We build servo machinery, and our customers want a robot that can work at a bench beside their people without a fence. We need a six-axis collaborative robot arm with a two-finger gripper, run from the control cabinet that we already make.

1. Volume: 1,500 a year.
2. Payload 10 kg at the tool face, gripper included, and reach 1,300 mm from shoulder to last wrist axis. It returns to a point within ±0.2 mm.
3. Base and shoulder reach 100°/s, the other axes 160°/s. The elbow turns 145° either way, all other axes 320°.
4. It meets ISO 10218-1 and ISO/TS 15066. If power drops, every axis holds its load; a technician can free an axis by hand.
5. Arm, gripper and mounting parts together weigh at most 35 kg.
6. It fits our stands (four M8 on a 170 mm circle, two 8 mm dowels 120 mm apart, midway between bolts) and our tables with M8 slots every 30 mm.
7. The tool face follows ISO 9409-1-50-4-M6. For other tools it offers 24 V at 0.5 A, two digital inputs, two digital outputs and two analogue inputs.
8. The cabinet gives 48 V, at most 20 A lasting, and RS-485. Its cable ends in an angled size 3A plug with twelve 10 A contacts. Typical draw is 350 W.
9. The gripper takes parts up to 75 mm wide, grips with 180 N, and keeps its grip without power. It needs 1 A at 24 V and has its own supply in the cabinet.
10. Sealing IP54, 0 to 50 °C.
11. A joint can be exchanged at the customer's site with hand tools, without opening its gear.
12. Making cost: 8,000 euro for arm and gripper. We turn and mill in house; tooling for all bought-out shapes together may cost 250,000 euro.

## Design

**What the shoulder has to lift**

The shoulder sets the scale. Links of 612 and 572.3 mm and a wrist offset of 115.7 mm add up to the 1,300 mm. With the wrist turned for the most reach, the tool face stands 148 mm from the first wrist axis, so 1,332 mm from the shoulder. There 10 kg asks 10 × 9.81 × 1.332 = 131 N m. The arm's own weight adds an estimated 120 N m: 12.7 kg at 0.23 m, 4.3 kg at 0.94 m and 4.4 kg at 1.2 m. The shoulder must therefore hold about 251 N m. The same sum gives 110 N m at the elbow. At the first wrist axis, a part in the fingertips asks about 30 N m.

**Side by side, so that axes can turn right round**

A forked shoulder would bring the upper arm against the base long before 320°. I set the links beside each other instead. Each joint is a tee: one link turns on its end, and the other bolts to its side. The upper arm lies 93 + 83 = 176 mm beside the base axis, and the elbow steps the forearm back by 127.8 mm. Only the elbow falls short of a full turn, at ±165°, where the wrist meets the shoulder.

**Three joint sizes, two sets of insides**

One joint size would be simplest, but six large joints of about 7.1 kg make 43 kg. Two sizes, with a large joint at the elbow, add about 3 kg at 612 mm, or 18 N m. That leaves the shoulder nothing to spare. So there are three sizes, 150, 116 and 90 mm across. To save tooling and stock, the elbow shares shaft bearings, encoders, drive board and all of the brake but one spring with the large joints.

**A gear without play, and a motor round a hole**

A planetary head with 3 arc minutes of play would move the tool by 1.2 mm at full reach. I take strain wave gears. With 200 and 202 teeth and the circular spline as output, the ratio is 101. A crossed roller bearing beside each gear carries the tilting load.

The large motor gives 3.9 N m. With 70 % passed by gear and seals, 3.9 × 101 × 0.7 = 276 N m, rated at 270 against 251 needed. The elbow is rated at 120 N m against 110, and the wrists at 40 against 30. Peaks are 330, 150 and 56 N m. At 120°/s the large motor turns at 2,020 rpm; at 180°/s the others turn at 3,030.

One large joint at rated torque and full speed draws 270 × 2.09 / 0.7 = 806 W, or 17 A before the motor's own losses. The controller therefore has to share the cabinet's 20 A among the joints.

**Holding the load when power drops**

A friction brake on each shaft needs a magnet strong enough to lift its spring off the plates; a pin needs only a small solenoid. When power drops, a spring lifts a 7.8 mm pin into the path of a four-armed steel star on the motor shaft. The star sits between two friction linings, so a stop at speed slips instead of breaking the gear. In the large joint, 280 N × 0.38 × 2 faces × 23 mm = 4.9 N m, or 495 N m at the output. That is twice the load; the elbow holds 203 N m and a wrist 59.

The price is free travel. If an arm of the star lies over the pin when power drops, the next arm has to come round, up to a quarter turn of the motor. That is 90° / 101 = 0.9°, or 21 mm at full reach. The elbow can add half as much again, and a hand under the load could be crushed. The drive must therefore short the motor's windings when power drops, so that the load sinks only slowly. The gate drivers lose their 12 V at that moment, so the short needs a circuit of its own that closes without power. Its parts have to be worked out, and so do the speed at which the load sinks and the torque of a stop from full speed, which reaches the gear without passing the brake's linings. Before release the force left on a hand has to be measured. With the cap off, a finger on the solenoid's plunger frees the axis.

**Knowing where it is, and feeling a touch**

An optical disc reads the motor and a magnet ring reads the output. The two are compared, and a second processor watches the first. Contact is sensed from motor current, which saves six torque sensors.

**Housings that hold everything in line**

Milling a large housing from solid would start with a block of 158 × 150 × 162 mm, over 10 kg, for 3.5 mm walls. Pressure die casting needs steel cores, and these could not leave the room behind the narrower port. Gravity dies with sand cores can make the shape, and cost less than pressure dies. The A356 castings are hardened to T6. Seats for gear, stator and rear bearing all open toward the output, so one chucking bores them in line.

**Plain tubes between the joints**

A cast upper arm would need a long die of its own. An extruded 6063 tube needs only sawing, boring, drilling and anodising. At 109 mm across with a 3 mm wall, it lets the loaded tool sink about 0.5 mm; an 80 mm tube of that wall would give 1.3 mm. Turned 6061 ends are bonded in over 25 mm and pinned. The forearm is 86 mm across with a 2.5 mm wall.

**Joints that come off with a spanner**

Bolts from inside would mean opening the gear, and an outside flange would add corners to catch a hand. Instead, bolt heads pass through keyholes and the joint twists home by 10 to 13°. Large joints have ten M6 on a 126 mm circle. At 12 N m each clamps with about 10 kN, so friction holds 10 × 10 kN × 0.15 × 63 mm = 945 N m, above the brake's 495. One bolt stands 5° off its pitch, so parts go together one way only. A dog-point screw stops the joint turning back.

A PTFE ring and a rubber lip ring close each turning seam. Moulded PP caps with foam gaskets close the rear.

**Wires through the middle**

Slip rings would cost money and wear at every axis. Fine-stranded wires pass through a tube on each axis and twist between two ties. Four AWG20 a pole carry the supply to the first wrist, and thinner AWG24 go on from there.

The tool socket gives 0.6 A, too little for this gripper. Its lead runs outside, through a conduit on two clamps.

**Foot, tool and gripper**

The foot fits the stand directly. For a slotted table a 20 mm plate goes under it, with eight M8 in five slots. The gripper is bought. Its motor peaks at 0.13 N m; through 600:1 at 32 % that makes 25 N m for two fingers, and 12.5 N m / 57.2 mm = 218 N. The self-locking worm keeps the grip.

**Order of work**

Each joint is built and its brake set on the bench. Wires are tied into the open tubes before the ends are bonded. The arm then goes up from foot to tool, with each link plugged as its joint goes on. Then seam rings and caps are closed, and gripper, clamps and conduit go on.

**Check against the brief**

- Reach: met, 1,300 mm. Payload: not shown yet, as 251 of 270 N m at the shoulder and 110 of 120 at the elbow rest on estimated weights and losses; the links have to be weighed and the joints' lasting torque measured. With 10 kg out at the fingertips and the wrist turned for the most reach, the elbow needs about 122 N m, just over its lasting rating, so that pose is for short moments, which the controller must limit by the motor's heat.
- Repeatability: to be tested.
- Speed: 120 and 180°/s by rating, to be tested under load; not all joints at full torque at once.
- Travel: the joints give ±360°, and ±165° at the elbow. On a table or a tall stand the arm meets it before the shoulder has turned 320°, so the shoulder misses its target there; the other axes meet theirs without the gripper, whose lead is long enough for full turns of only two wrists at once. Near a full wrist turn the gripper's lead bends on about 15 mm radius, which shortens its life, and its slack can slip off and need laying back by hand. With the gripper on, the controller therefore lets the three wrists' turns, counted from where the lead is laid, add up to 720° at most, which is two full turns. Each wrist may turn 320° at most; a test has to show whether the lead bears that, and if it doesn't, the limit comes down. Question to the buyer: is that enough, and may the shoulder turn less where a table or stand is in its way?
- Safety standards: missed until the drives short their motors' windings when power drops and the gripper spares a clamped hand, neither of which the model shows yet; then to be tested. Holding without power: met by calculation, after the free travel. Hand release: built in; the push that it takes on a loaded axis is to be tested, as is how easily the freed axis turns against its shorted motor. The gripper's 218 N is over the 140 N that ISO/TS 15066 allows on a clamped hand, so it must close softly and grip hard only on a part; how it tells the two apart has to be worked out.
- Mass: 31.4 kg estimated, to be weighed.
- Stand, table and tool face: met, with bolts on a 170 mm circle, dowels 120 mm apart, table bolts for slots every 30 mm, and four M6 on a 50 mm circle. Tool supply: 0.6 A and all six signals, met.
- Cabinet: plug met, with 5 A on each 10 A supply contact and two contacts for RS-485. The 20 A limit hangs on the controller's sharing, which has to be programmed and proved; 350 W to be tested.
- Gripper: 85 mm and 218 N, met by calculation; so is its supply, with a peak of 18 W from 24 V × 1 A = 24 W.
- IP54 and temperature: to be tested, as is the life of the twisting wires.
- Exchange on site: met, though supply contacts must come out of their plug to pass the wire tube.
- Cost and tooling: not costed; both have to be worked out before release, for 1,500 a year, against 8,000 and 250,000 euro. Shared insides, castings, plain tubes, pin brakes and current sensing serve them.

design.py (build123d, millimetres) builds the pieces and their assembly, and ends with product, the parts list, where each made piece names the folder of its shop programs. Its other words: bodies: what moves as one, the first standing still; joins: how the copies of a body hold; joints: a tree, each at 0 in the pose drawn; stops: copies that meet at the end of a range; loops: pins that close a linkage; couples: gears, screws, belts and cables; followers: pushed along until they touch; springs: their two ends; order: each copy with the way it comes from, and how far; show: about six seconds of the product at work; stands: false if it is held, hung or bolted down; mounted: what a wall, door or bench holds; yearly: how many are made in a year; spec: the ratings, loads, sizes and flows of such a product; drives: what moves each axis; tools: tool points with their payload; harnesses: wires and cables with their ends, holds and runs, cut to length; tolerances: datums, sizes and fits that matter, by piece. Part 1 of 4:

FILE: design.py
"""Six-axis collaborative arm, 10 kg payload and 1,300 mm reach, with a two-finger gripper."""

import math
from dataclasses import dataclass, replace
from functools import cache

from build123d import *


# ---------------------------------------------------------------- Arm

UPPER_LENGTH, FORE_LENGTH = 612, 572.3  # axis to axis
FOOT_TURN = 47  # the socket's direction on the table
POSE = {"base": -137, "shoulder": 21, "elbow": -63, "wrist 1": 47, "wrist 2": 93, "wrist 3": 117}
FINGER_ANGLE = 8
RATIO = 101  # 200 and 202 teeth, with the circular spline as output

# ---------------------------------------------------------------- Fits and threads

LEAD_IN, EDGE_BREAK = 0.5, 0.3
SLIP, EASY = 0.005, 0.04  # play on the radius: the gear's pilots, the connections' pilots
BOND, RETAINED, TIGHT = 0.03, 0.011, 0.0052  # on the radius: glued seats, the glued ring of the fixed bearing, the other bearing seats
PRESSED, DOWEL_PLAY = 0.02, 0.03  # holes for m6 pins are this much under size where they hold them, and over size where they slip on
CAM_TIGHT, FINE_PITCH = 0.015, 0.5  # the wave generator's press fit, on the radius; the clutch hub's thread
STRETCHED = 0.985  # the bore of a rubber ring, as a share of its seat
PITCH = {3: 0.5, 4: 0.7, 5: 0.8, 6: 1.0, 8: 1.25}
CLEARANCE = {3: 3.4, 4: 4.5, 5: 5.5, 6: 6.6, 8: 8.5}
CAP_HEAD = {3: (5.5, 2.5), 4: (7, 3), 5: (8.5, 4), 6: (10, 5), 8: (13, 6)}  # ISO 4762: head, key
BUTTON_HEAD = {3: (5.7, 1.65, 2), 6: (10.5, 3.3, 4)}  # ISO 7380: head, height, key
HEX_HEAD = {4: (7, 2.8, 8, 0.5), 6: (10, 4, 11, 1)}  # flats, height, washer, its thickness

# ---------------------------------------------------------------- Sizes that all joints share

WALL = 3.5
RIM_SLOPE, RIM_OVER_PORT = 20, 2.5
CROTCH, CHEEK = 2, 0.36  # blend of port and barrel: its radius under the rim, and at the sides as a share of the barrel's
PILOT_LENGTH, PILOT_FIT, PILOT_RELIEF, CORED_UNDER, CAST_FILLET = 4.5, 2, 0.2, 1.5, 2
ODD_BOLT = 5  # degrees by which one bolt of each connection stands off its pitch, so that it closes one way round only
ALIGN_SCREW, ALIGN_LENGTH, ALIGN_DEPTH = 5, 16, 3.5  # the alignment screw, and its axis under the connection's face
DOG_D, DOG_LENGTH, NOTCH_WIDTH, NOTCH_LENGTH, NOTCH_DEPTH = 3.5, 2.5, 3.55, 4, 3  # its ISO 4028 point and the pilot's notch
BOSS_D, BOSS_STOCK, SPOT_D, SPOT_DEPTH, LUG_HEIGHT = 9, 1.1, 7, 0.8, 11
REAR_WALL, BEARING_WIDTH, PRELOAD_GAP, BEARING_LIP = 4.5, 7, 2, 3
LEAD_ANGLE, LEAD_WINDOW = 22, 16  # the motor leads' way out of the barrel
CAP_WALL, CAP_LIP, CAP_LIP_HEIGHT = 2.2, 1.5, 3
CAP_SKIRT, CAP_PLAY = 2.7, 0.35  # the lip runs on over the gasket and centres the cap on the housing
CAP_POCKET, CAP_POCKET_DEPTH, CAP_FLOOR = 7, 6, 2
CAP_HOLE, SLEEVE_TIGHT, SLEEVE_COLLAR_D, SLEEVE_COLLAR = 4.5, 0.04, 6.5, 0.5  # a knurled sleeve in each of the cap's holes
CAP_CROWN = ((0, 0), (0.015, 0.36), (0.042, 0.69), (0.11, 0.925), (0.24, 1))  # inset, height
GASKET, GASKET_FITTED = 2, 1.35  # closed-cell foam, squeezed by a third
SEAL_ROOM, SEAL_PRELOAD, SEAL_LIP = 1.8, 0.5, 0.7  # the flat ring's body stays clear of the housing's mouth; only its lip bends against it
SHAFT_SEAL, SEAL_GRIP, TUBE_HEAD, BUSH_WALL, BUSH_FLANGE, BUSH_LENGTH = 4, 0.25, 2, 0.7, 1.5, 4
SLIDE_WALL, SLIDE_PLAY = 1.5, 0.15
POST_ANGLES, POST_FLATS, POST_STUD, POST_THREAD = (60, 180, 300), 4.5, 5, 6
SHORT_LEDGE, LEDGE_WIDTH = (265, 285), 8  # two cast arcs carry the cooling plate
PLATE_DOWEL_ANGLE, PLATE_DOWEL, PLATE_DOWEL_LENGTH, PLATE_SLOT = SHORT_LEDGE[0], 3, 8, 1
PLATE, SPACER, STANDOFF_D, BOARD, BOARD_HOLE = 3, 4, 5.4, 1.6, 3.2
TIE_BRIDGE, TIE_SLOT = (3, 11), (3, 5)  # on the cooling plate's edge
BRAKE_ANGLE, BRAKE_STROKE = 222, 2.8
PIN_D, PIN_LENGTH, PIN_STEM, PIN_TIP, PIN_BORE, PIN_BOSS = 8, 9.3, 3.5, 2, 5, 15
SPRING_D, SPRING_WIRE, SPRING_FITTED, SPRING_FREE, SPRING_COILS = 4.5, 0.3, 7.5, 14, 9  # 0.8 N with the brake free, 0.45 N with it caught
STAR, STAR_ARMS, STAR_ARM_WIDTH, STAR_SPRING = 2, 4, 8, 2
THRUST_LENGTH, CLUTCH_PLATE, LINING, LINING_WIDTH, KEYWAY, KEY_PLAY = 2.8, 1.2, 0.5, 6, 4, 0.1
HUB_FLANGE, HUB_PILOT, HUB_TRAVEL, SPANNER_HOLE, THREAD_RELIEF = 1.2, 1.4, 0.8, 2, 1
DISC, DISC_HUB, DISC_HUB_WALL, READER_GAP = 0.8, 2, 4, 1.3  # the code disc, and the air between it and its reader
SOLENOID_D, SOLENOID_LENGTH, SOLENOID_NOSE, SOLENOID_PITCH = 13, 16, 8, 0.75
READER_ANGLE, READER, READER_WINDOW = 180, (6, 8), (8.5, 10.5)
SENSOR_ANGLE, SENSOR = 270, (4, 4, 1)
PAD_X, PAD, PAD_FREE = -8, (24, 14), 1.25  # squeezed in between the heat block and the power transistors
STEADY_WIDTH, MAGNET_RING_LENGTH, MAGNET_COLLAR = 4, 8.2, 5
SET_SCREW_ANGLE, SET_SCREW_LENGTH = 128, 4  # its key passes over the low side of the rim


@dataclass(frozen=True)
class Kit:
    """Shaft bearings, brake, encoders and board."""

    name: str
    journal: float  # diameter at the shaft bearings
    bearing: int
    bearing_d: float
    shaft_bore: float
    clutch_r: float
    clutch_width: float  # of its wave spring
    tube_d: float  # the wire tube, at its steady bearing
    tube_bore: float
    steady: int
    steady_d: float
    post_r: float
    pin_r: float
    disc_r: float
    board_r: float
    board_flat: float  # the wires pass this side
    long_ledge: tuple  # from angle to angle, under the transistors
    tube_plugs: tuple  # places of the board's connectors: supply and bus
    port_plugs: tuple
    motor_plug: tuple
    brake_plug: tuple
    motor_leads: int
    tube_ways: int  # contacts of the supply plug at the wire tube; the one at the port has eight

    tail = property(lambda k: k.journal - 1)  # diameter of both shaft ends
    seat = property(lambda k: k.journal + 3.5)  # diameter under the rotor
    flat = property(lambda k: k.tail / 2 - 0.6)  # drives the wave generator
    nose = property(lambda k: k.tail - 2)  # diameter under the shaft seal and the code disc, and across the keyway's floor
    seal_d = property(lambda k: k.nose + 6)
    hub_thread = property(lambda k: k.tail)
    spanner_r = property(lambda k: k.tail / 2 + 2)
    star_r = property(lambda k: k.pin_r - 2.3)
    ledge_r = property(lambda k: k.pin_r - 1 + LEDGE_WIDTH / 2)
    ledges = property(lambda k: (k.long_ledge, SHORT_LEDGE))
    plate_screws = property(lambda k: (*k.long_ledge, SHORT_LEDGE[1]))
    reader_r = property(lambda k: k.disc_r - 3)
    magnet_r = property(lambda k: k.tube_d / 2 + 7.5)
    sensor_r = property(lambda k: k.magnet_r - 1.5)
    pad_y = property(lambda k: k.board_r - 12.5)


LARGE_KIT = Kit("Large", journal=25, bearing=6805, bearing_d=37, shaft_bore=20, tube_d=17, tube_bore=14, steady=6703, steady_d=23,
                clutch_r=26, clutch_width=4.5, post_r=39, pin_r=36, disc_r=26, board_r=44.5, board_flat=38, long_ledge=(75, 128),
                tube_plugs=((2, -25), (13.5, -24)), port_plugs=((25, -9), (27, -20)), motor_plug=(27, 11), brake_plug=(-35, -11), motor_leads=6, tube_ways=8)
SMALL_KIT = Kit("Small", journal=20, bearing=6804, bearing_d=32, shaft_bore=14.5, tube_d=12, tube_bore=9, steady=6701, steady_d=18,
                clutch_r=17, clutch_width=3, post_r=27, pin_r=25.5, disc_r=20, board_r=40, board_flat=30, long_ledge=(75, 145),
                tube_plugs=((2.25, -22.5), (-8.5, -23.5)), port_plugs=((20, -7), (22, -17.5)), motor_plug=(20, 7), brake_plug=(-31, -11.5), motor_leads=3, tube_ways=10)


@dataclass(frozen=True)
class Size:
    """One size of joint. z runs from the output face toward the cap, x toward the side port."""

    name: str
    kit: Kit
    r: float
    out: float  # output face to the port's axis
    port: float  # joint axis to the port's face
    length: float  # over the cap, on the axis
    crown: float  # degrees by which the cap's top falls away from the port
    crotch: float  # blend radius on the output side
    bright: float  # the output flange's rim
    mouth: float  # where the housing begins
    cap_screw_r: float
    cap_posts: tuple  # angle, length
    # Keyhole connection
    web: float
    bolt: int
    bolt_length: int
    bolt_r: float
    bolt_pitch: int  # degrees
    twist: int
    align: int  # direction of the alignment screw
    pilot_r: float
    port_wall: float
    mouth_r: float
    # Gear and main bearing
    gear: int
    gear_r: float
    spline_r: float
    flex_r: float
    screw: int
    gear_screw_r: float
    gear_screw_length: int
    spline_screw_r: float
    spline_screw_length: int
    hub: float  # z where the flange meets the circular spline
    race: float  # z where that meets the main bearing
    brim: float  # z where that meets the flexspline's brim
    plate: float  # z where that meets the bearing plate
    step: float  # z where that meets the housing
    # Motor
    stator_r: float
    rotor_r: float
    stack: float
    winding: float

    keyhole = property(lambda s: HEX_HEAD[s.bolt][0] * 1.25 + 0.25)
    bolt_angles = property(lambda s: [a + ODD_BOLT * (a == 360 - 2 * s.bolt_pitch) for a in range(0, 360, s.bolt_pitch) if a % 180])
    spline_angles = property(lambda s: evenly(SPLINE_SCREWS, s.align + 180 / SPLINE_SCREWS))
    bolt_thread = property(lambda s: s.port_wall + 2.5 * PITCH[s.bolt])
    gear_thread = property(lambda s: s.race + s.gear_screw_length - s.step + 2)
    ring_end = property(lambda s: s.step + s.gear_thread + s.screw + 2)
    stack_start = property(lambda s: s.step + 1 + s.winding)
    stack_end = property(lambda s: s.stack_start + s.stack)
    rear = property(lambda s: s.stack_end + s.winding + 1.5)  # inner face of the rear wall
    deck = property(lambda s: s.rear + 10)
    pin_floor = property(lambda s: s.deck + SPOT_DEPTH - PIN_LENGTH)
    pack_z = property(lambda s: s.rear + BEARING_WIDTH + THRUST_LENGTH)  # the clutch's first plate
    star_z = property(lambda s: s.pack_z + CLUTCH_PLATE + LINING)
    spring_z = property(lambda s: s.star_z + STAR + LINING + CLUTCH_PLATE)
    clutch_z = property(lambda s: s.spring_z + STAR_SPRING)  # where the hub bears on the wave spring
    disc_z = property(lambda s: s.clutch_z + HUB_FLANGE + HUB_TRAVEL)  # the shaft's shoulder under the code disc
    shaft_end = property(lambda s: s.disc_z + DISC_HUB)  # level with the code track
    cooler_z = property(lambda s: s.shaft_end + READER_GAP)  # level with the reader's face
    board_z = property(lambda s: s.cooler_z + PLATE + SPACER)
    tube_end = property(lambda s: s.cooler_z + STEADY_WIDTH + MAGNET_RING_LENGTH + MAGNET_COLLAR)
    cam_z = property(lambda s: s.hub + 3)
    flange_top = property(lambda s: s.hub + 1.5)
    seal_z = property(lambda s: s.flange_top - SHAFT_SEAL)
    slide_r = property(lambda s: s.mouth_r - SLIDE_PLAY)
    pilot_depth = property(lambda s: PILOT_LENGTH + s.screw + 0.5)  # takes the heads of the spline's screws
    rim_z = property(lambda s: s.out + s.r + RIM_OVER_PORT - s.r * math.tan(math.radians(RIM_SLOPE)))  # on the axis
    band = property(lambda s: s.web + s.bolt * 0.75 + 2.5)  # width of the rubber band on a tube's end


LARGE = Size("Large", LARGE_KIT, r=75, out=93, port=83, length=179, crown=5, crotch=4, bright=3, mouth=9,
             cap_screw_r=63, cap_posts=((35, 20), (90, 35), (145, 50), (215, 50), (270, 35), (325, 20)),
             web=4.5, bolt=6, bolt_length=16, bolt_r=63, bolt_pitch=30, twist=10, align=105, pilot_r=56, port_wall=10, mouth_r=71.5,
             gear=32, gear_r=71, spline_r=55, flex_r=41, screw=5, gear_screw_r=66, gear_screw_length=35, spline_screw_r=50, spline_screw_length=40,
             hub=10, race=28, brim=47, plate=50.5, step=55.5, stator_r=55, rotor_r=34, stack=25, winding=7)
MIDDLE = Size("Middle", LARGE_KIT, r=58, out=67.5, port=68, length=134.5, crown=3, crotch=1.5, bright=2.5, mouth=7.5,
              cap_screw_r=49.5, cap_posts=((45, 15), (135, 35), (225, 35), (315, 15)),
              web=3.5, bolt=4, bolt_length=12, bolt_r=48.5, bolt_pitch=30, twist=11, align=75, pilot_r=43.5, port_wall=9, mouth_r=55.5,
              gear=25, gear_r=55, spline_r=42.5, flex_r=31.5, screw=4, gear_screw_r=51, gear_screw_length=30, spline_screw_r=38.5, spline_screw_length=35,
              hub=8, race=22, brim=39, plate=42, step=46, stator_r=42.5, rotor_r=26.5, stack=18, winding=5)
SMALL = Size("Small", SMALL_KIT, r=45, out=61.7, port=54, length=118, crown=1, crotch=6, bright=2.5, mouth=7.5,
             cap_screw_r=37.5, cap_posts=((60, 15), (180, 35), (300, 15)),
             web=3.5, bolt=4, bolt_length=12, bolt_r=35.5, bolt_pitch=36, twist=13, align=270, pilot_r=30.5, port_wall=8, mouth_r=42,
             gear=17, gear_r=40, spline_r=30, flex_r=21.5, screw=3, gear_screw_r=37, gear_screw_length=25, spline_screw_r=27, spline_screw_length=25,
             hub=6, race=15, brim=29, plate=31.5, step=34.5, stator_r=30, rotor_r=19, stack=12, winding=4.5)
COUNTERPART_OUT = 60.3
COUNTERPART = replace(MIDDLE, out=COUNTERPART_OUT, port=64, mouth=0, length=MIDDLE.length - MIDDLE.out + COUNTERPART_OUT)
GEAR_SCREWS, SPLINE_SCREWS = 12, 16  # the gear's own bolt circles

# ---------------------------------------------------------------- Tubes and their clamps


@dataclass(frozen=True)
class Tube:
    name: str
    r: float
    wall: float
    span: float  # between the two ports
    ends: tuple  # the joint sizes that it meets
    clamp_at: float  # from the first port
    clamp_ear: float  # from the tube's axis
    clamp_block: float

    seat_r = property(lambda t: t.r - t.wall + 0.3)  # bored for the bonded ends


UPPER = Tube("Upper arm", 54.5, 3, UPPER_LENGTH - LARGE.port - MIDDLE.port, (LARGE, MIDDLE), clamp_at=227, clamp_ear=73, clamp_block=84)
FORE = Tube("Forearm", 43, 2.5, FORE_LENGTH - COUNTERPART.port - SMALL.port, (MIDDLE, SMALL), clamp_at=414, clamp_ear=62, clamp_block=70)
SPIGOT_LENGTH, CROSS_PIN, CROSS_PIN_LENGTH, BAND_WALL = 25, 4, 6, 2.5
CLAMP_WIDTH, CLAMP_EAR_HEIGHT, CLAMP_WALL, CLAMP_GAP, CLAMP_DRAFT, TAPE = 50, 22, 2.5, 0.4, 1, 0.3
CLAMP_SCREW_OUT, CLAMP_NUT_FLATS, CLAMP_SEAT, CLAMP_FILLET = 8, 7.3, 3, 1.3
HOLDER_STUD, HOLDER_R, HOLDER_BASE, HOLDER_HEIGHT, HOLDER_WIDTH, CONDUIT_D = 8, 19, 5, 31, 16, 25.5
LEAD_D, END_CAP_LENGTH, NOSE_R, NOSE_TIE = 5, 38, 4, 3.5

# ---------------------------------------------------------------- Foot and tool flange

FOOT_HEIGHT, FOOT_LUG_HEIGHT, FOOT_LUG_R, FOOT_BLEND, FOOT_BOLT_R = 34.3, 20, 10.5, 14, 85
FOOT_FLOOR, FOOT_LEDGE, FOOT_WELL_R, FOOT_SLOT, FOOT_LEAD_IN = 4, 9, 50, 2, 0.8
FOOT_DOWEL, FOOT_DOWEL_R, FOOT_DOWEL_ANGLES, FOOT_DOWEL_DEPTH, FOOT_DOWEL_LENGTH = 8, 60, (90, 270), 6.5, 16
TIE_MOUNT, TIE_MOUNT_X, TIE_MOUNT_ANGLE = (12.5, 12.5, 3.2), 26, 30  # on the foot's floor and inside the tubes
MOUNT_HEIGHT = 20
TABLE_PITCH, MOUNT_WELL_D, MOUNT_WELL_DEPTH, MOUNT_DOWEL_DEPTH, MOUNT_THREAD = 30, 15, 9, 10, 15.5
MOUNT_DOWEL_DRILL = (7.8, MOUNT_DOWEL_DEPTH + 1)  # ahead of the reamer
SOCKET_X, SOCKET_Z, SOCKET_FLAT, SOCKET_SCREWS = 72, 17.5, 29, 30  # size 3A bulkhead housing
SOCKET_CUTOUT, SOCKET_CORNER, SOCKET_CUTOUT_DEPTH, SOCKET_INSERT, SOCKET_TAIL, SOCKET_PITCH = 22, 3.2, 18, 21, 12, 4.2  # size 3A cut-out and insert
TOOL_LENGTH, TOOL_CHAMFER = 30.5, 4
TOOL_SPIGOT, TOOL_SPIGOT_LENGTH, TOOL_RECESS, TOOL_RECESS_DEPTH = 63, 6.5, 31.5, 6  # ISO 9409-1-50-4-M6
TOOL_CIRCLE_R, TOOL_THREAD, TOOL_DOWEL, TOOL_DOWEL_DEPTH = 25, 8, 6, 6.5
TOOL_POCKET, TOOL_WELL, TOOL_WELL_R = 17.5, 20, 20.5
TOOL_BOARD_R, TOOL_BOARD_FLAT, TOOL_BOARD_SCREW_R = 29, 23, 24.5
LAND_WIDTH, LAND_HEIGHT, LAND_BLEND, BAY_R = 7, 1, 6, 30.2  # the tool board lies on three lands
TOOL_TIE_Y, TOOL_TIE_SPAN, TOOL_TIE_HOLE = -6.5, 6.5, 2.8  # a cable tie passes through the tool board
TOOL_SOCKET_X, TOOL_SOCKET_Z, TOOL_SOCKET_PITCH = 45.5, 13, 0.5
TOOL_PAD, TOOL_PAD_BLEND = (28, 14), 4.5  # the raised pad round the socket

# ---------------------------------------------------------------- Gripper

GRIPPER_TURN, GRIPPER_D, GRIPPER_SPIGOT, COUPLING, COUPLING_RIM = 45, 75, 71, 11.5, 3
COUPLING_SEAT, COUPLING_THREAD = 4, 9  # under its own screws, and for the gripper's
COUPLING_FLAT, COUPLING_FLAT_Y, COUPLING_CORNER = 46, 40, 4  # the coupling's faceted side, over the status light
PALM_BASE, PALM_SHOULDER, PALM_BLEND = 36, 6, 6  # the round base, the radius of its edge, and its blend into the flat palm
PALM_NECK, PALM_LOBE, PALM_CREST = (36, 45), (42.5, 55.5), (20.5, 87)  # corners of the palm's outline
PALM_BEND, PALM_EDGE, PALM_TOP = 11, 5, PALM_CREST[1]  # radii at neck and lobe, and along the sides
PALM_PAD, PALM_PAD_DISH, PALM_SEAM = (30, 20, 3), 75, 0.4
PIVOT_BOSS_D, PIVOT_BOSS, PALM_SCREW_WELL = 15, 1, 9
GRIPPER_SCREWS, GRIPPER_SCREW_SEAT = (30, 48), 28
INNER_PIVOT, OUTER_PIVOT = (12.7, 61.4), (30.6, 54.9)
LINK_LENGTH, LINK_WIDTH, KNUCKLE_LENGTH, KNUCKLE_ANGLE, LINK_PIN = 57.2, 12, 32, 55.5, 5
PALM_HALF, KNUCKLE_HALF, LINK_HALF, FORK_HALF, TIP_HALF = 11, 5, 13.5, 19.5, 7
KNUCKLE_SHAFT, KNUCKLE_SHAFT_LENGTH = 8, 18
FINGER_PAD, FINGER_PAD_FACE, FINGER_PAD_START = (6.5, 22, 37.5), -7.1, 7
FINGER_SHUT, FINGER_OPEN = -5.6, 40.2  # 0 to 85 mm
FINGER_FOLD, STOP_PIN, STOP_ALONG, PAD_RUBBER = 15, 4, 10, 1.5
FOLD_SPRING_R, FOLD_SPRING_WIRE, FOLD_SPRING_LENGTH, FOLD_SPRING_TANG = 3.5, 1, 5, 2.5
PALM_SCREWS, TIP_SCREWS, PALM_SCREW_LENGTH = ((31.5, 38.5), (25, 70.5)), (16, 29), 4
LIGHT_D, LIGHT_Z = 4, 7.5
RELIEF_LENGTH = 38
WORM_R, WORM_RATIO, GEARHEAD_RATIO, GRIPPER_SHAFT_R = 5.3, 50, 12, 2
GRIPPER_MOTOR_R, GRIPPER_ROTOR_R, GEARHEAD_R = 21, 12, 16
GRIPPER_MOTOR_Z, GEARHEAD_Z, WORM_Z = 1, 16, 32  # where each begins

# ================================================================ Common features

BASE = (Align.CENTER, Align.CENTER, Align.MIN)
HANGING = (Align.CENTER, Align.CENTER, Align.MAX)
FLIP = Rot(180, 0, 0)


def polar(r, angle, z=0):
    return (r * math.cos(math.radians(angle)), r * math.sin(math.radians(angle)), z)


def around(r, angles, z=0):
    return [Location(polar(r, a, z), (0, 0, a)) for a in angles]


def evenly(count, start=0):
    return [start + 360 * k / count for k in range(count)]


def section(profile):
    """A half section, from (radius, z) corners."""
    with BuildSketch(Plane.XZ) as sketch:
        Polygon(*profile, align=None)
    return sketch.sketch


def turned(profile):
    with BuildPart() as part:
        revolve(section(profile), Axis.Z)
    return part.part


def cast_section(profile):
    """A half section with a founder's fillet at every corner off the axis, but for the first and the last."""
    with BuildSketch(Plane.XZ) as sketch:
        Polygon(*profile, align=None)
        fillet([v for v in sketch.vertices() if any(math.dist((v.X, v.Y), corner) < 1e-6 for corner in profile[2:-2])], CAST_FILLET)
    return sketch.sketch


def ring(inner_r, outer_r, z0, z1):
    return turned([(inner_r, z0), (outer_r, z0), (outer_r, z1), (inner_r, z1)])


def drill(places, d, depth):
    """Holes that run along -z of each place."""
    with Locations(*places):
        Cylinder(d / 2, depth, align=HANGING, mode=Mode.SUBTRACT)


def tap_drill_depth(d, depth):
    return depth + 2 * PITCH[d]


def tap(places, d, depth):
    drill(places, d, depth)
    drill(places, d - PITCH[d], tap_drill_depth(d, depth))


def hexagon(flats, z=0):
    with BuildSketch(Plane.XY.offset(z)) as sketch:
        RegularPolygon(flats / 2, 6, major_radius=False)
    return sketch.sketch


def arc_slot(r, start, sweep, width):
    with BuildSketch() as sketch:
        with BuildLine(mode=Mode.PRIVATE):
            arc = CenterArc((0, 0), r, start, sweep)
        SlotArc(arc, width)
    return sketch.sketch


def keyholes(s):
    """The bolt heads pass the round ends; a twist brings the slots under them."""
    with BuildSketch() as sketch:
        for a in s.bolt_angles:
            add(arc_slot(s.bolt_r, a, s.twist, CLEARANCE[s.bolt]))
            with Locations(polar(s.bolt_r, a + s.twist)):
                Circle(s.keyhole / 2)
    return sketch.sketch


def pilot(s):
    """It centres by its root."""
    fit, c = s.pilot_r - EASY, LEAD_IN
    nose = fit - PILOT_RELIEF
    return [(nose - c, -PILOT_LENGTH), (nose, c - PILOT_LENGTH), (nose, -PILOT_FIT - c), (fit, -PILOT_FIT), (fit, 0)]


def cut_bayonet(s):
    """The keyholes, and the notch in which the alignment screw's point clocks the connection and locks it against turning back."""
    extrude(keyholes(s), s.web, dir=(0, 0, 1), mode=Mode.SUBTRACT)
    with BuildSketch(*around(s.pilot_r, [s.align], -PILOT_LENGTH)) as notch:
        SlotCenterToCenter(2 * NOTCH_LENGTH, NOTCH_WIDTH)
    extrude(notch.sketch, NOTCH_DEPTH, mode=Mode.SUBTRACT)


def align_place(s, r):
    """On the alignment screw's axis, with z outward."""
    return around(r, [s.align], -ALIGN_DEPTH)[0] * Rot(0, 90, 0)


def port_face(s):
    return Plane((s.port, 0, s.out), x_dir=(0, 0, 1), z_dir=(1, 0, 0)).location


def rim_face(s):
    return Pos(0, 0, s.rim_z) * Rot(0, -RIM_SLOPE, 0)


def connection_threads(s, face):
    tap([face * p for p in around(s.bolt_r, s.bolt_angles)], s.bolt, s.bolt_thread)
    drill([face * align_place(s, s.r)], ALIGN_SCREW, s.r - s.pilot_r + 1)


def bolt_seat(s, face):
    """The tapped side of a connection: a centring recess and the threads."""
    recess = [(0, 0), (s.pilot_r + LEAD_IN, 0), (s.pilot_r, -LEAD_IN), (s.pilot_r, -s.pilot_depth), (0, -s.pilot_depth)]
    add(face * turned(recess), mode=Mode.SUBTRACT)
    connection_threads(s, face)


# ================================================================ Housings and caps


@cache
def tee(s, stock=0):
    """The outside of a housing: barrel and port of one diameter that flow into each other, under a sloping rim."""
    cheek = CHEEK * s.r

    def blend(side, w, a, b, y=0):
        radius = cheek + ((CROTCH if side > 0 else s.crotch) - cheek) * w / s.r
        return (w + radius * a, y, s.out + side * (w + radius * b))

    with BuildPart() as barrel:
        with Locations((0, 0, s.mouth - stock)):
            Cylinder(s.r, s.length, align=BASE, rotation=(0, 0, 180))
        notch = [blend(side, w, 0, 1)[::2] for side, w in ((-1, 0), (-1, 2 * s.r), (1, 2 * s.r), (1, 0))]
        extrude(section(notch), s.r + 1, both=True, mode=Mode.SUBTRACT)
    with BuildPart() as branch:
        with BuildSketch(Plane((0, 0, s.out), x_dir=(0, 0, -1), z_dir=(1, 0, 0))):
            Circle(s.r)
        extrude(amount=s.port + stock)
        mitre = [blend(side, w, 1, 0)[::2] for side, w in ((1, 0), (-1, 2 * s.r), (1, 2 * s.r))]
        extrude(section(mitre), s.r + 1, both=True, mode=Mode.INTERSECT)
    with BuildSketch(Plane.XZ.offset(s.r), Plane.XZ.offset(-s.r)) as cheeks:
        with BuildLine():
            RadiusArc((0, s.out - cheek), (cheek, s.out), cheek)
            RadiusArc((cheek, s.out), (0, s.out + cheek), cheek)
            Line((0, s.out + cheek), (0, s.out - cheek))
        make_face()
    arc = (1, math.sqrt(0.5), 1)
    blends = [Face.make_bezier_surface([[blend(side, w, a, b, y * half) for a, b in ((0, 1), (0, 0), (1, 0))] for w, y in ((s.r, 0), (s.r, s.r), (0, s.r))],
                                       [[u * v for v in arc] for u in arc]) for side in (-1, 1) for half in (-1, 1)]
    skin = [*barrel.faces().filter_by(GeomType.CYLINDER), *barrel.faces().filter_by(Axis.Z),
            *branch.faces().filter_by(GeomType.CYLINDER), *branch.faces().filter_by(Axis.X), *cheeks.sketch.faces(), *blends]
    with BuildPart() as body:
        add(Solid(Shell(skin)))
        split(bisect_by=Plane(rim_face(s)).offset(stock), keep=Keep.BOTTOM)
    return body.part


def cap_seats(s):
    """Where the cap lies on its posts."""
    rise = lambda angle: round(polar(s.cap_screw_r, angle)[0] * math.tan(math.radians(s.crown)))
    return [Location(polar(s.cap_screw_r, a, s.length + rise(a) - CAP_POCKET_DEPTH - CAP_FLOOR), (0, 0, a)) for a, _ in s.cap_posts]


def lug_places(s):
    return [seat * Pos(0, 0, -length) for seat, (_, length) in zip(cap_seats(s), s.cap_posts)]


def leave_lugs(s):
    """Lugs on the inner wall carry the cap's posts."""
    reach = s.r - s.cap_screw_r + BOSS_D / 2
    with BuildSketch(*[Plane(place).offset(SPOT_DEPTH) for place in lug_places(s)]) as lugs:
        with Locations(((reach - BOSS_D / 2) / 2, 0)):
            SlotOverall(reach + BOSS_D / 2, BOSS_D)
    extrude(lugs.sketch, -LUG_HEIGHT, mode=Mode.SUBTRACT)


def post_seats(places):
    drill([p * Pos(0, 0, SPOT_DEPTH) for p in places], SPOT_D, SPOT_DEPTH)
    tap(places, 3, POST_THREAD)


def brake_boss(s):
    """The top of the brake pin's boss, as cast."""
    return around(s.kit.pin_r, [BRAKE_ANGLE], s.deck + SPOT_DEPTH + BOSS_STOCK)


def ledges(s):
    """The tops of the cooling plate's ledges, as cast. They lead the drive's heat into the housing."""
    with BuildSketch(Plane.XY.offset(s.cooler_z + BOSS_STOCK)) as sketch:
        for start, end in s.kit.ledges:
            add(arc_slot(s.kit.ledge_r, start, end - start, LEDGE_WIDTH))
    return sketch.sketch


def ledge_walls(s):
    with BuildPart() as walls:
        extrude(ledges(s), s.cooler_z - s.rear, dir=(0, 0, -1))
    return walls.part


def cored_well(s, floor, past):
    with BuildPart() as well:
        with Locations((0, 0, floor)):
            Cylinder(s.r - WALL, s.length + past - floor, align=BASE, rotation=(0, 0, 180))
        fillet(well.edges().sort_by(Axis.Z)[0], CAST_FILLET)
    return well.part


@cache
def housing_room(s, past=1):
    """The cored room round the motor's barrel, open to the rim and the port."""
    k = s.kit
    with BuildPart() as room:
        with BuildSketch(Plane.YZ.offset(s.r / 4)):
            with Locations((0, s.out)):
                Circle(s.r - WALL - 1)
            with Locations((0, s.out - 0.55 * s.r)):
                Rectangle(2 * s.r, s.r, align=(Align.CENTER, Align.MAX), mode=Mode.SUBTRACT)
        extrude(amount=s.port - s.port_wall - s.r / 4)
        Cylinder(s.r - 0.5, s.ring_end, align=BASE, rotation=(0, 0, 180), mode=Mode.SUBTRACT)
        with Locations(port_face(s) * Pos(0, 0, past)):
            Cylinder(s.pilot_r - CORED_UNDER, s.port_wall + past, align=HANGING)
        add(cored_well(s, s.ring_end, past))
        barrel, back, boss = s.stator_r + WALL, s.rear + REAR_WALL, k.bearing_d / 2 + WALL
        revolve(cast_section([(0, s.ring_end - 1), (barrel + 3, s.ring_end), (barrel, s.ring_end), (barrel, back), (boss, back), (boss, s.deck - 1), (0, s.deck - 1)]), Axis.Z, mode=Mode.SUBTRACT)
        drill(brake_boss(s), PIN_BOSS, s.deck - s.rear)
        add(ledge_walls(s), mode=Mode.SUBTRACT)
        with Locations(*around(s.stator_r, [LEAD_ANGLE], s.stack_end + 1)):
            Box(LEAD_WINDOW, LEAD_WINDOW, s.deck - s.stack_end, align=BASE)
        leave_lugs(s)
    return room.part


def housing_bore(s):
    """Seats of slide ring, gear, stator and rear bearing, all open toward the output."""
    seat, c = s.kit.bearing_d / 2 + RETAINED, LEAD_IN
    stator, floor = s.stator_r + BOND, s.rear + BEARING_WIDTH
    return [(s.mouth_r + c, s.mouth), (s.mouth_r, s.mouth + c), (s.mouth_r, s.race + 3), (s.gear_r, s.race + 5), (s.gear_r, s.step),
            (stator + c, s.step), (stator, s.step + c), (stator, s.stack_end), (s.stator_r - 1, s.stack_end), (s.stator_r - 1, s.rear),
            (seat + c, s.rear), (seat, s.rear + c), (seat, floor), (seat - BEARING_LIP, floor), (seat - BEARING_LIP, s.deck)]


def housing(s):
    with BuildPart() as part:
        add(tee(s))
        add(ledge_walls(s))  # at the elbow one of them rises past the low side of the rim, into the cap
        add(housing_room(s), mode=Mode.SUBTRACT)
        revolve(section([(0, s.mouth), *housing_bore(s), (0, s.deck)]), Axis.Z, mode=Mode.SUBTRACT)
        tap([p * FLIP for p in around(s.gear_screw_r, evenly(GEAR_SCREWS, 15), s.step)], s.screw, s.gear_thread)
        bolt_seat(s, port_face(s))
        drill(brake_boss(s), PIN_BOSS + 1, BOSS_STOCK)
        extrude(ledges(s), BOSS_STOCK, dir=(0, 0, -1), mode=Mode.SUBTRACT)
        tap(around(s.kit.ledge_r, s.kit.plate_screws, s.cooler_z), 3, POST_THREAD)
        drill(around(s.kit.ledge_r, [PLATE_DOWEL_ANGLE], s.cooler_z), PLATE_DOWEL - PRESSED, POST_THREAD)
        post_seats(lug_places(s))
        drill(around(s.kit.pin_r, [BRAKE_ANGLE], s.deck + SPOT_DEPTH), PIN_D, PIN_LENGTH)
    return part.part


@cache
def counterpart_room(past=1):
    s = COUNTERPART
    with BuildPart() as room:
        with Locations(port_face(s) * Pos(0, 0, -s.port_wall)):
            Cylinder(s.out - s.port_wall - 0.5, s.port - s.port_wall, align=HANGING)
            Cylinder(s.pilot_r - CORED_UNDER, s.port_wall + past, align=BASE)
        add(cored_well(s, s.port_wall, past))
        with Locations((0, 0, s.port_wall)):
            Cylinder(s.pilot_r - CORED_UNDER, s.port_wall + past, align=HANGING)
        leave_lugs(s)
    return room.part


def make_elbow_counterpart():
    s = COUNTERPART
    with BuildPart() as part:
        add(tee(s))
        add(counterpart_room(), mode=Mode.SUBTRACT)
        bolt_seat(s, FLIP)
        bolt_seat(s, port_face(s))
        post_seats(lug_places(s))
    return part.part


def cap_section(r, z, slope):
    """A circle as seen along the axis, lying on a sloping plane."""
    with BuildSketch(Plane(Pos(0, 0, z) * Rot(0, -math.degrees(math.atan(slope)), 0))) as sketch:
        Ellipse(r * math.hypot(1, slope), r)
    return sketch.sketch


def cap_crown(s, wall, start):
    slope, fall, top = math.tan(math.radians(RIM_SLOPE)), math.tan(math.radians(s.crown)), s.length - wall
    return [cap_section(s.r * (1 - inset) - wall * (1 - 3 * inset), start + (top - start) * rise, slope + (fall - slope) * rise) for inset, rise in CAP_CROWN]


def cap_underside(s):
    return s.rim_z + GASKET_FITTED / math.cos(math.radians(RIM_SLOPE))


def cut_cap_pockets(s, width, z):
    with BuildSketch(*[Plane(seat * Pos(width, 0, z)) for seat in cap_seats(s)]) as pockets:
        SlotOverall(3 * width, width)
    extrude(pockets.sketch, CAP_POCKET_DEPTH + CAP_FLOOR + 2 - z, taper=-3, mode=Mode.SUBTRACT)


@cache
def cap_outside(s):
    z, slope = cap_underside(s), math.tan(math.radians(RIM_SLOPE))
    with BuildPart() as body:
        loft([cap_section(s.r + CAP_LIP, z - CAP_SKIRT, slope), cap_section(s.r + CAP_LIP - 0.1, z + CAP_LIP_HEIGHT - 0.6, slope),
              cap_section(s.r + 0.3, z + CAP_LIP_HEIGHT, slope)], ruled=True)
        loft(cap_crown(s, 0, z + CAP_LIP_HEIGHT))
        cut_cap_pockets(s, CAP_POCKET, CAP_FLOOR)
    return body.part


@cache
def cap_inside(s):
    z, slope = cap_underside(s), math.tan(math.radians(RIM_SLOPE))
    with BuildPart() as room:
        loft(cap_crown(s, CAP_WALL, z))
        cut_cap_pockets(s, CAP_POCKET + 3, 0)
        loft([cap_section(s.r + CAP_PLAY + 0.1, z - CAP_SKIRT, slope), cap_section(s.r + CAP_PLAY, z, slope)])
    return room.part


def cap(s):
    with BuildPart() as part:
        add(cap_outside(s))
        add(cap_inside(s), mode=Mode.SUBTRACT)
        drill([seat * FLIP for seat in cap_seats(s)], CAP_HOLE, CAP_FLOOR)
    return part.part


def make_cap_sleeve():
    """The screw clamps it to the post with 0.4 N m, metal on metal, which shuts the hole. The plastic under its collar bears only the gasket's push, under 2 MPa."""
    bore, seat, collar, top = CLEARANCE[3] / 2, CAP_HOLE / 2 + SLEEVE_TIGHT, SLEEVE_COLLAR_D / 2, CAP_FLOOR + SLEEVE_COLLAR
    return turned([(bore, 0), (CAP_HOLE / 2 - SLEEVE_TIGHT, 0), (seat, LEAD_IN), (seat, CAP_FLOOR), (collar, CAP_FLOOR), (collar, top), (bore, top)])


def cap_gasket(s):
    """Self-adhesive: it stays on the housing's rim when the cap is off."""
    stretch = 1 / math.cos(math.radians(RIM_SLOPE))
    with BuildPart() as part:
        with BuildSketch():
            Ellipse(s.r * stretch, s.r)
            Ellipse((s.r - WALL) * stretch, s.r - WALL, mode=Mode.SUBTRACT)
        extrude(amount=GASKET)
    return part.part


def flat_ring(s):
    """Its lip is greased and leans outward like a V-ring's; it drags with less than 1 N m."""
    inner, outer, root, tip = round(STRETCHED * s.slide_r, 1), s.r - 0.6, s.mouth - SEAL_ROOM, s.mouth + SEAL_PRELOAD
    return turned([(inner, s.bright), (outer, s.bright), (outer, root), (s.slide_r + SEAL_LIP, root), (outer, tip - SEAL_LIP),
                   (outer - SEAL_LIP, tip), (s.slide_r, root + SEAL_LIP), (inner, root + SEAL_LIP)])


def slide_ring_sizes(s):
    return s.slide_r - SLIDE_WALL, s.slide_r, s.web, s.mouth + 3


# ================================================================ Output side and gear


def flange_front(s):
    return [*pilot(s), (s.r - EDGE_BREAK, 0), (s.r, EDGE_BREAK), (s.r, s.bright - EDGE_BREAK)]


def flange_back(s):
    spigot, c = s.flex_r + 1 - SLIP, LEAD_IN
    return [(spigot - c, s.flange_top), (spigot, s.flange_top - c), (spigot, s.hub), (s.spline_r, s.hub), (s.spline_r, s.web),
            (s.slide_r, s.web), (s.slide_r, s.bright), (s.r - EDGE_BREAK, s.bright), (s.r, s.bright - EDGE_BREAK)]


def flange_dish(s):
    r = s.kit.tube_d / 2 + 0.5
    return [(s.flex_r + 1, -PILOT_LENGTH), (s.flex_r + 1, -1), (s.flex_r, 0), (r + 0.3, 0), (r, 0.3)]


def flange_bore(s):
    """Seats of the shaft seal and the wire tube."""
    seal, tube = s.kit.seal_d / 2, s.kit.tube_d / 2 + 0.5
    return [(seal + LEAD_IN, s.flange_top), (seal, s.flange_top - LEAD_IN), (seal, s.seal_z), (tube, s.seal_z)]


def output_flange(s):
    with BuildPart() as part:
        revolve(section(flange_front(s) + flange_back(s)[-2::-1] + flange_bore(s) + flange_dish(s)[::-1]), Axis.Z)
        cut_bayonet(s)
        drill(around(s.spline_screw_r, s.spline_angles, s.hub), CLEARANCE[s.screw], s.hub + PILOT_LENGTH)
    return part.part


def shaft_seal(k):
    """Its lip faces the gear and runs on the motor shaft's nose, so that no grease passes along the wire tube to brake and encoder."""
    r, outer = k.nose / 2, k.seal_d / 2 + 0.1
    return turned([(r + 0.5, 0), (outer, 0), (outer, SHAFT_SEAL), (outer - 1, SHAFT_SEAL), (outer - 1, 1), (r + 1.3, 1), (r + 1, SHAFT_SEAL - 0.5),
                   (r + 0.3, SHAFT_SEAL - 0.5), (r - SEAL_GRIP, SHAFT_SEAL - 1.2), (r + 0.5, 1)])


def wire_tube_outside(s):
    """From the magnet ring's end to the head in the flange."""
    r = s.kit.tube_d / 2
    ring_seat, body, head = r - BOND, r + 0.5 - BOND, r + 1.4
    return [(ring_seat - 0.3, s.tube_end), (ring_seat, s.tube_end - 0.3), (ring_seat, s.cooler_z + STEADY_WIDTH), (r + TIGHT, s.cooler_z + STEADY_WIDTH - 0.3),
            (r + TIGHT, s.cooler_z), (body, s.cooler_z), (body, 0), (head, 0), (head, -TUBE_HEAD)]


def wire_tube(s):
    bore, c = s.kit.tube_bore / 2, 0.3
    return turned([*wire_tube_outside(s), (bore + c, -TUBE_HEAD), (bore, c - TUBE_HEAD), (bore, s.tube_end - c), (bore + c, s.tube_end)])


def wire_bush(k):
    """Its rounded mouth keeps the wires off the turning tube's edge."""
    seat, bore, rim = k.tube_bore / 2 + PRESSED, k.tube_bore / 2 - BUSH_WALL, k.tube_d / 2
    with BuildPart() as part:
        revolve(section([(bore, -BUSH_LENGTH), (seat - 0.3, -BUSH_LENGTH), (seat, 1 - BUSH_LENGTH), (seat, 0), (rim, 0), (rim, BUSH_FLANGE), (bore, BUSH_FLANGE)]), Axis.Z)
        fillet(part.edges().filter_by(GeomType.CIRCLE).group_by(Axis.Z)[-1].sort_by(SortBy.RADIUS)[0], BUSH_FLANGE)
    return part.part


def circular_spline(s):
    """The teeth of the bought gear are left plain"""
    teeth = s.flex_r + 0.05
    with BuildPart() as part:
        revolve(section([(s.flex_r + 1, s.hub), (s.spline_r, s.hub), (s.spline_r, s.race), (s.flex_r + 2, s.race), (s.flex_r + 2, s.race + 1.5),
                         (teeth, s.race + 1.5), (teeth, s.hub + 2), (s.flex_r + 1, s.hub + 2)]), Axis.Z)
        drill(around(s.spline_screw_r, s.spline_angles, s.race), CLEARANCE[s.screw], s.race - s.hub)
    return part.part


def flexspline(s):
    middle, hem, inner = (s.brim + s.plate) / 2, s.spline_r + 2, s.flex_r - 0.5
    with BuildPart() as part:
        revolve(section([(inner, s.hub + 2.5), (s.flex_r, s.hub + 2.5), (s.flex_r, middle - 0.3), (hem, middle - 0.3), (hem, s.brim), (s.gear_r - SLIP, s.brim),
                         (s.gear_r - SLIP, s.plate), (hem, s.plate), (hem, middle + 0.3), (inner, middle + 0.3)]), Axis.Z)
        drill(around(s.gear_screw_r, evenly(GEAR_SCREWS, 15), s.plate), CLEARANCE[s.screw], s.plate - s.brim)
    return part.part


def wave_generator(s):
    with BuildPart() as part:
        with BuildSketch(Plane.XY.offset(s.cam_z)):
            Circle(s.flex_r - 0.55)
            Circle(s.kit.tail / 2, mode=Mode.SUBTRACT)
            with Locations((s.kit.flat + BOND + 1, 0)):
                Rectangle(2, 10)
        extrude(amount=s.race - s.cam_z)
        add(ring(0.78 * s.flex_r, 0.92 * s.flex_r, s.cam_z, s.cam_z + 1), mode=Mode.SUBTRACT)  # the thin bearing's ball track
    return part.part


def raceway(s, gap):
    """The square row of crossed rollers, drawn as a ridge on the inner ring"""
    r, middle, roller = s.spline_r + 1 + gap, (s.race + s.brim) / 2, s.screw - 0.5
    return [(r, middle - roller - gap / 2), (r + roller + gap / 2, middle), (r, middle + roller + gap / 2)]


def main_bearing_inner(s):
    bore, r = s.flex_r + 2 + SLIP, s.spline_r + 1
    with BuildPart() as part:
        revolve(section([(bore, s.race), (r, s.race), *raceway(s, 0), (r, s.brim - 1), (bore, s.brim - 1)]), Axis.Z)
        drill([p * FLIP for p in around(s.spline_screw_r, s.spline_angles, s.race)], s.screw, s.brim - s.race - 3)
    return part.part


def main_bearing_outer(s):
    r, outside = s.spline_r + 1.05, s.gear_r - SLIP
    with BuildPart() as part:
        revolve(section([(outside, s.race + 0.5), (r, s.race + 0.5), *raceway(s, 0.05), (r, s.brim), (outside, s.brim)]), Axis.Z)
        drill(around(s.gear_screw_r, evenly(GEAR_SCREWS, 15), s.brim), CLEARANCE[s.screw], s.brim - s.race)
    return part.part


def bearing_plate_outside(s):
    hub, front, r = s.kit.bearing_d / 2 + 2.5, s.step - BEARING_WIDTH - PRELOAD_GAP - 1.5, s.gear_r
    return [(hub - LEAD_IN, front), (hub, front + LEAD_IN), (hub, s.plate), (r, s.plate), (r, s.step - LEAD_IN), (r - LEAD_IN, s.step)]


def bearing_plate_bore(s):
    seat, floor = s.kit.bearing_d / 2 + TIGHT, s.step - BEARING_WIDTH - PRELOAD_GAP
    return [(seat + LEAD_IN, s.step), (seat, s.step - LEAD_IN), (seat, floor), (seat - BEARING_LIP, floor), (seat - BEARING_LIP, floor - 1.5)]


def bearing_plate(s):
    with BuildPart() as part:
        revolve(section(bearing_plate_outside(s) + bearing_plate_bore(s)), Axis.Z)
        drill(around(s.gear_screw_r, evenly(GEAR_SCREWS, 15), s.step), CLEARANCE[s.screw], s.step - s.plate)
    return part.part

# ================================================================ Motor, brake, encoders and board


def shaft_front(s, stock=0):
    """From the seal's nose up to the rotor's collar. stock: on the seats that are ground."""
    k, c, start = s.kit, 0.3, s.seal_z + 0.5
    nose, cam, journal = k.nose / 2 + stock, k.tail / 2 + CAM_TIGHT + stock, k.journal / 2 + TIGHT + stock
    neck, seat = k.journal / 2 - 0.1, k.seat / 2 - BOND
    return [(k.nose / 2 - 0.4, start), (nose, start + 1), (nose, s.cam_z), (k.tail / 2 - c, s.cam_z), (cam, s.cam_z + 1), (cam, s.race), (neck, s.race),
            (neck, s.step - BEARING_WIDTH - 1), (journal, s.step - BEARING_WIDTH - 0.5), (journal, s.step),
            (seat, s.step), (seat, s.stack_start - 3), (seat + 1.2, s.stack_start - 3), (seat + 1.2, s.stack_start)]


def shaft_rear(s, stock=0):
    """From the code disc's seat and shoulder, over the tail, up to the rotor's collar. The tail's diameter is the 6g crest of the clutch hub's thread."""
    k, c, end = s.kit, 0.3, s.shaft_end
    disc, tail, journal, seat = k.nose / 2 - RETAINED, k.tail / 2 - EASY, k.journal / 2 + TIGHT + stock, k.seat / 2 - BOND
    shoulder = s.rear + BEARING_WIDTH - 0.5
    return [(disc - c, end), (disc + stock, end - c - stock), (disc + stock, s.disc_z), (tail - c, s.disc_z), (tail, s.disc_z - c),
            (tail, shoulder), (journal, shoulder - 0.5), (journal, s.rear),
            (seat - c, s.rear), (seat, s.rear - c), (seat, s.stack_start), (seat + 1.2, s.stack_start)]


def thread_relief(s):
    return s.kit.hub_thread / 2 - 0.4, s.spring_z, s.spring_z + THREAD_RELIEF


def motor_shaft(s):
    k, front, (floor, *span) = s.kit, shaft_front(s), thread_relief(s)
    with BuildPart() as part:
        revolve(section([(k.shaft_bore / 2, front[0][1]), *front, *shaft_rear(s)[-2::-1], (k.shaft_bore / 2, s.shaft_end)]), Axis.Z)
        add(ring(floor, k.tail, *span), mode=Mode.SUBTRACT)
        with Locations((k.flat + 2, 0, s.cam_z)):
            Box(4, k.tail, s.race - s.cam_z, align=BASE, mode=Mode.SUBTRACT)
        with BuildSketch(Plane.YZ.offset(k.nose / 2)):  # the keyway drives both clutch plates
            SlotCenterPoint((0, s.shaft_end), (0, s.pack_z - LEAD_IN), KEYWAY)
        extrude(amount=KEYWAY, mode=Mode.SUBTRACT)
    return part.part


def stator(s):
    bore, copper = s.rotor_r + 0.5, s.stator_r - 3
    return turned([(bore, s.stack_start), (bore + 1, s.stack_start), (bore + 2, s.stack_start - s.winding), (copper, s.stack_start - s.winding), (copper, s.stack_start),
                   (s.stator_r, s.stack_start), (s.stator_r, s.stack_end), (copper, s.stack_end), (copper, s.stack_end + s.winding), (bore + 2, s.stack_end + s.winding),
                   (bore + 1, s.stack_end), (bore, s.stack_end)])


def rotor(s):
    return ring(s.kit.seat / 2, s.rotor_r, s.stack_start, s.stack_end)


def bearing_ring(bore, outside, width, outer):
    """One ring of a sealed ball bearing; balls and seals go with the outer one"""
    land = bore / 2 + 0.16 * (outside - bore)
    return ring(land + 0.05, outside / 2, 0, width) if outer else ring(bore / 2, land, 0, width)


def preload_spring(k):
    """Drawn as the room that its waves take"""
    return ring(k.bearing_d / 2 - 2.8, k.bearing_d / 2 - 0.5, 0, PRELOAD_GAP)


def thrust_ring(k):
    return ring(k.tail / 2, k.seat / 2, 0, THRUST_LENGTH)


def clutch_plate(k):
    with BuildPart() as part:
        with BuildSketch():
            Circle(k.clutch_r)
            Circle(k.tail / 2 + KEY_PLAY, mode=Mode.SUBTRACT)
            with Locations((k.nose / 2 + KEY_PLAY, 0)):
                Rectangle(2, KEYWAY - 2 * KEY_PLAY, align=(Align.MIN, Align.CENTER))
        extrude(amount=CLUTCH_PLATE)
    return part.part


def brake_lining(k):
    return ring(k.clutch_r - LINING_WIDTH, k.clutch_r, 0, LINING)


def brake_star(k):
    hub = k.clutch_r
    with BuildPart() as part:
        with BuildSketch() as outline:
            Circle(hub)
            with PolarLocations(k.star_r / 2 + 1, STAR_ARMS):
                Rectangle(k.star_r, STAR_ARM_WIDTH)
            Circle(k.star_r, mode=Mode.INTERSECT)
            fillet(outline.vertices().filter_by(lambda v: math.hypot(v.X, v.Y) < hub + 1), 3)
            Circle(k.tail / 2 + 0.1, mode=Mode.SUBTRACT)
        extrude(amount=STAR)
    return part.part


def star_spring(k):
    """Drawn as the room that its waves take"""
    return ring(k.clutch_r - k.clutch_width, k.clutch_r, 0, STAR_SPRING)


def clutch_hub_front(k):
    """The spigot that centres the wave spring, and the face that bears on it."""
    spigot = k.clutch_r - k.clutch_width - 0.2
    return [(spigot - 0.3, -HUB_PILOT), (spigot, 0.3 - HUB_PILOT), (spigot, 0), (k.clutch_r, 0)]


def clutch_hub(k):
    """A ring nut: a pin spanner turns it down on the wave spring until the star slips at its torque, and removable thread lock keeps it there."""
    bore = k.hub_thread / 2
    with BuildPart() as part:
        revolve(section([*clutch_hub_front(k), (k.clutch_r, HUB_FLANGE), (bore, HUB_FLANGE), (bore, -HUB_PILOT)]), Axis.Z)
        drill(around(k.spanner_r, evenly(2), HUB_FLANGE), SPANNER_HOLE, HUB_FLANGE + HUB_PILOT)
    return part.part


def encoder_disc(k):
    """Its hub sits on the shaft's ground end, against a shoulder, and clear of the clutch hub however that is set."""
    bore, c = k.nose / 2, 0.2
    hub, under = bore + DISC_HUB_WALL, DISC_HUB - DISC
    return turned([(bore, c), (bore + c, 0), (hub, 0), (hub, under), (k.disc_r, under), (k.disc_r, DISC_HUB), (bore, DISC_HUB)])


def set_screw_place(k):
    return Pos(k.tube_d / 2 - BOND + SET_SCREW_LENGTH, 0, MAGNET_RING_LENGTH + MAGNET_COLLAR / 2) * Rot(0, 90, 0)


def magnet_ring(k):
    """A set screw holds it on the wire tube, so that its gap can be set and the board can come off."""
    bore, collar, top = k.tube_d / 2, set_screw_place(k).position.X, MAGNET_RING_LENGTH
    with BuildPart() as part:
        revolve(section([(bore, 0), (bore + 0.9, 0), (bore + 1.4, 1), (bore + 1.4, top - 2), (k.magnet_r, top - 2), (k.magnet_r, top),
                         (collar, top), (collar, top + MAGNET_COLLAR), (bore, top + MAGNET_COLLAR)]), Axis.Z)
        drill([set_screw_place(k)], 3, SET_SCREW_LENGTH + 1)
    return part.part


def make_motor_encoder_reader():
    with BuildPart() as part:
        Box(*READER, SPACER + PLATE, align=HANGING)
    return part.part


def make_output_encoder_reader():
    with BuildPart() as part:
        Box(*SENSOR, align=BASE)
    return part.part


def brake_pin_outside():
    """From the tip, which the solenoid guides, over the stop shoulder to the body, which catches the star."""
    nose = LARGE.cooler_z - LARGE.pin_floor  # the same in all sizes
    r = PIN_D / 2 - 0.1  # the air under it escapes by this play
    return [(PIN_TIP / 2 - 0.3, nose + 2), (PIN_TIP / 2, nose + 1.7), (PIN_TIP / 2, nose - BRAKE_STROKE), (PIN_STEM / 2, nose - BRAKE_STROKE),
            (PIN_STEM / 2, PIN_LENGTH), (r - 0.3, PIN_LENGTH), (r, PIN_LENGTH - 0.3), (r, 0)]


def make_brake_pin():
    outside = brake_pin_outside()
    return turned([(0, outside[0][1]), *outside, (PIN_BORE / 2, 0), (PIN_BORE / 2, SPRING_FITTED), (0, SPRING_FITTED)])


def make_brake_spring():
    return ring(SPRING_D / 2 - SPRING_WIRE, SPRING_D / 2, 0, SPRING_FITTED)


def make_brake_solenoid():
    top, guide = PLATE + SOLENOID_LENGTH, PIN_TIP / 2 + 0.15
    return turned([(guide, 0), (SOLENOID_NOSE / 2, 0), (SOLENOID_NOSE / 2, PLATE), (SOLENOID_D / 2, PLATE), (SOLENOID_D / 2, top), (1.55, top), (1.55, top - 1.5), (3.05, top - 1.5), (3.05, 8), (guide, 8)])


def make_solenoid_plunger():
    top = PLATE + SOLENOID_LENGTH + 2  # stands out, so that a finger can free the brake
    armature = PLATE + SOLENOID_LENGTH - 1.5 - BRAKE_STROKE
    return turned([(0, 2), (PIN_TIP / 2, 2), (PIN_TIP / 2, 8), (3, 8), (3, armature), (1.5, armature), (1.5, top), (0, top)])


def board_outline(k):
    """Shared by the board and its cooling plate; in the small joint both are notched round the cap's posts."""
    with BuildSketch() as outline:
        Circle(k.board_r)
        with Locations((k.board_flat + k.board_r, 0)):
            Rectangle(2 * k.board_r, 2 * k.board_r, mode=Mode.SUBTRACT)
        if k is SMALL_KIT:
            with Locations(*around(SMALL.cap_screw_r + 5, [a for a, _ in SMALL.cap_posts])):
                SlotCenterToCenter(10, BOSS_D + 2, mode=Mode.SUBTRACT)
    return outline.sketch


def cooling_blank(k):
    with BuildSketch() as blank:
        add(board_outline(k))
        with Locations((k.board_flat, k.port_plugs[0][1])):
            RectangleRounded(2 * TIE_BRIDGE[0], TIE_BRIDGE[1], 1.5)
            RectangleRounded(*TIE_SLOT, 1, align=(Align.MAX, Align.CENTER), mode=Mode.SUBTRACT)
        with Locations(*around(k.reader_r, [READER_ANGLE])):
            RectangleRounded(*READER_WINDOW, 1.5, mode=Mode.SUBTRACT)
    return blank.sketch


def cooling_plate(k):
    """The tube's bearing centres it, and a dowel in the slot clocks it."""
    seat = k.steady_d / 2 + TIGHT
    with BuildPart() as part:
        extrude(cooling_blank(k), PLATE, dir=(0, 0, 1))
        revolve(section([(0, 0), (seat + LEAD_IN, 0), (seat, LEAD_IN), (seat, PLATE), (0, PLATE)]), Axis.Z, mode=Mode.SUBTRACT)
        drill(around(k.pin_r, [BRAKE_ANGLE], PLATE), SOLENOID_NOSE, PLATE)
        drill(around(k.post_r, POST_ANGLES, PLATE), STANDOFF_D, PLATE)
        drill(around(k.ledge_r, k.plate_screws, PLATE), CLEARANCE[3], PLATE)
        with BuildSketch(*around(k.ledge_r, [PLATE_DOWEL_ANGLE])):
            SlotCenterToCenter(PLATE_SLOT, PLATE_DOWEL + DOWEL_PLAY)
        extrude(amount=PLATE, mode=Mode.SUBTRACT)
    return part.part


def make_board_standoff():
    """Its clinched head is left plain"""
    return ring(1.5, STANDOFF_D / 2 + PRESSED, 0, PLATE + SPACER)


def drive_board(k):
    with BuildPart() as part:
        with BuildSketch():
            add(board_outline(k))
            Circle(k.tube_d / 2 + 2.3, mode=Mode.SUBTRACT)
            with Locations(*around(k.post_r, POST_ANGLES)):
                Circle(BOARD_HOLE / 2, mode=Mode.SUBTRACT)
            with Locations(*around(k.pin_r, [BRAKE_ANGLE])):
                Circle(SOLENOID_D / 2 + 0.7, mode=Mode.SUBTRACT)
                if k is LARGE_KIT:  # open to the edge
                    Rectangle(SOLENOID_D, SOLENOID_D + 1.4, align=(Align.MIN, Align.CENTER), mode=Mode.SUBTRACT)
        extrude(amount=BOARD)
    return part.part


def make_heat_block():
    with BuildPart() as part:
        with BuildSketch():
            RectangleRounded(*PAD, 1.5)
        extrude(amount=PLATE)
    return part.part


def make_thermal_pad():
    with BuildPart() as part:
        Box(*PAD, SPACER - PLATE, align=BASE)
    return part.part


# ================================================================ Tubes


def flare_blend(t, s):
    """The corner between an end's cone and its neck, and the radius that blends them."""
    radius = (s.r - t.r) / 4
    return (t.r, s.band + 1.5 + round(radius)), radius


def flare(t, s):
    """From a port's face to where the tube begins."""
    (_, z), radius = flare_blend(t, s)
    return z + math.ceil(0.75 * radius)


def tube_length(t):
    return t.span - sum(flare(t, s) for s in t.ends)


def tube_end_front(s):
    r = s.r + 0.5 - BAND_WALL
    return [*pilot(s), (r, 0), (r, s.band), (s.r - 1 - EDGE_BREAK, s.band), (s.r - 1, s.band + EDGE_BREAK), (s.r - 1, s.band + 1)]


def tube_end_back(t, s):
    spigot, z = t.seat_r - 2 * BOND, flare(t, s)
    return [(spigot - 1, z + SPIGOT_LENGTH), (spigot, z + SPIGOT_LENGTH - 1), (spigot, z), (t.r, z), flare_blend(t, s)[0], (s.r - 1, s.band + 1)]


def tube_end_groove(s):
    """The bolt heads lie in this groove, under the rubber band."""
    return s.bolt_r - s.keyhole / 2 - 0.5, s.web, s.band - 1.2


def tube_end_bore(t, s):
    z, wide = flare(t, s), t.r - t.wall - 3
    narrow = min(wide - 1, s.pilot_r - 4)
    return [(wide, z + SPIGOT_LENGTH), (wide, z + 4), (narrow, z + 3), (narrow, -PILOT_LENGTH)]


def cross_pin_place(t, z):
    """On the side that faces the other tube's joint."""
    side = -1 if t is UPPER else 1
    return Pos(side * t.r, 0, z) * Rot(0, side * 90, 0)
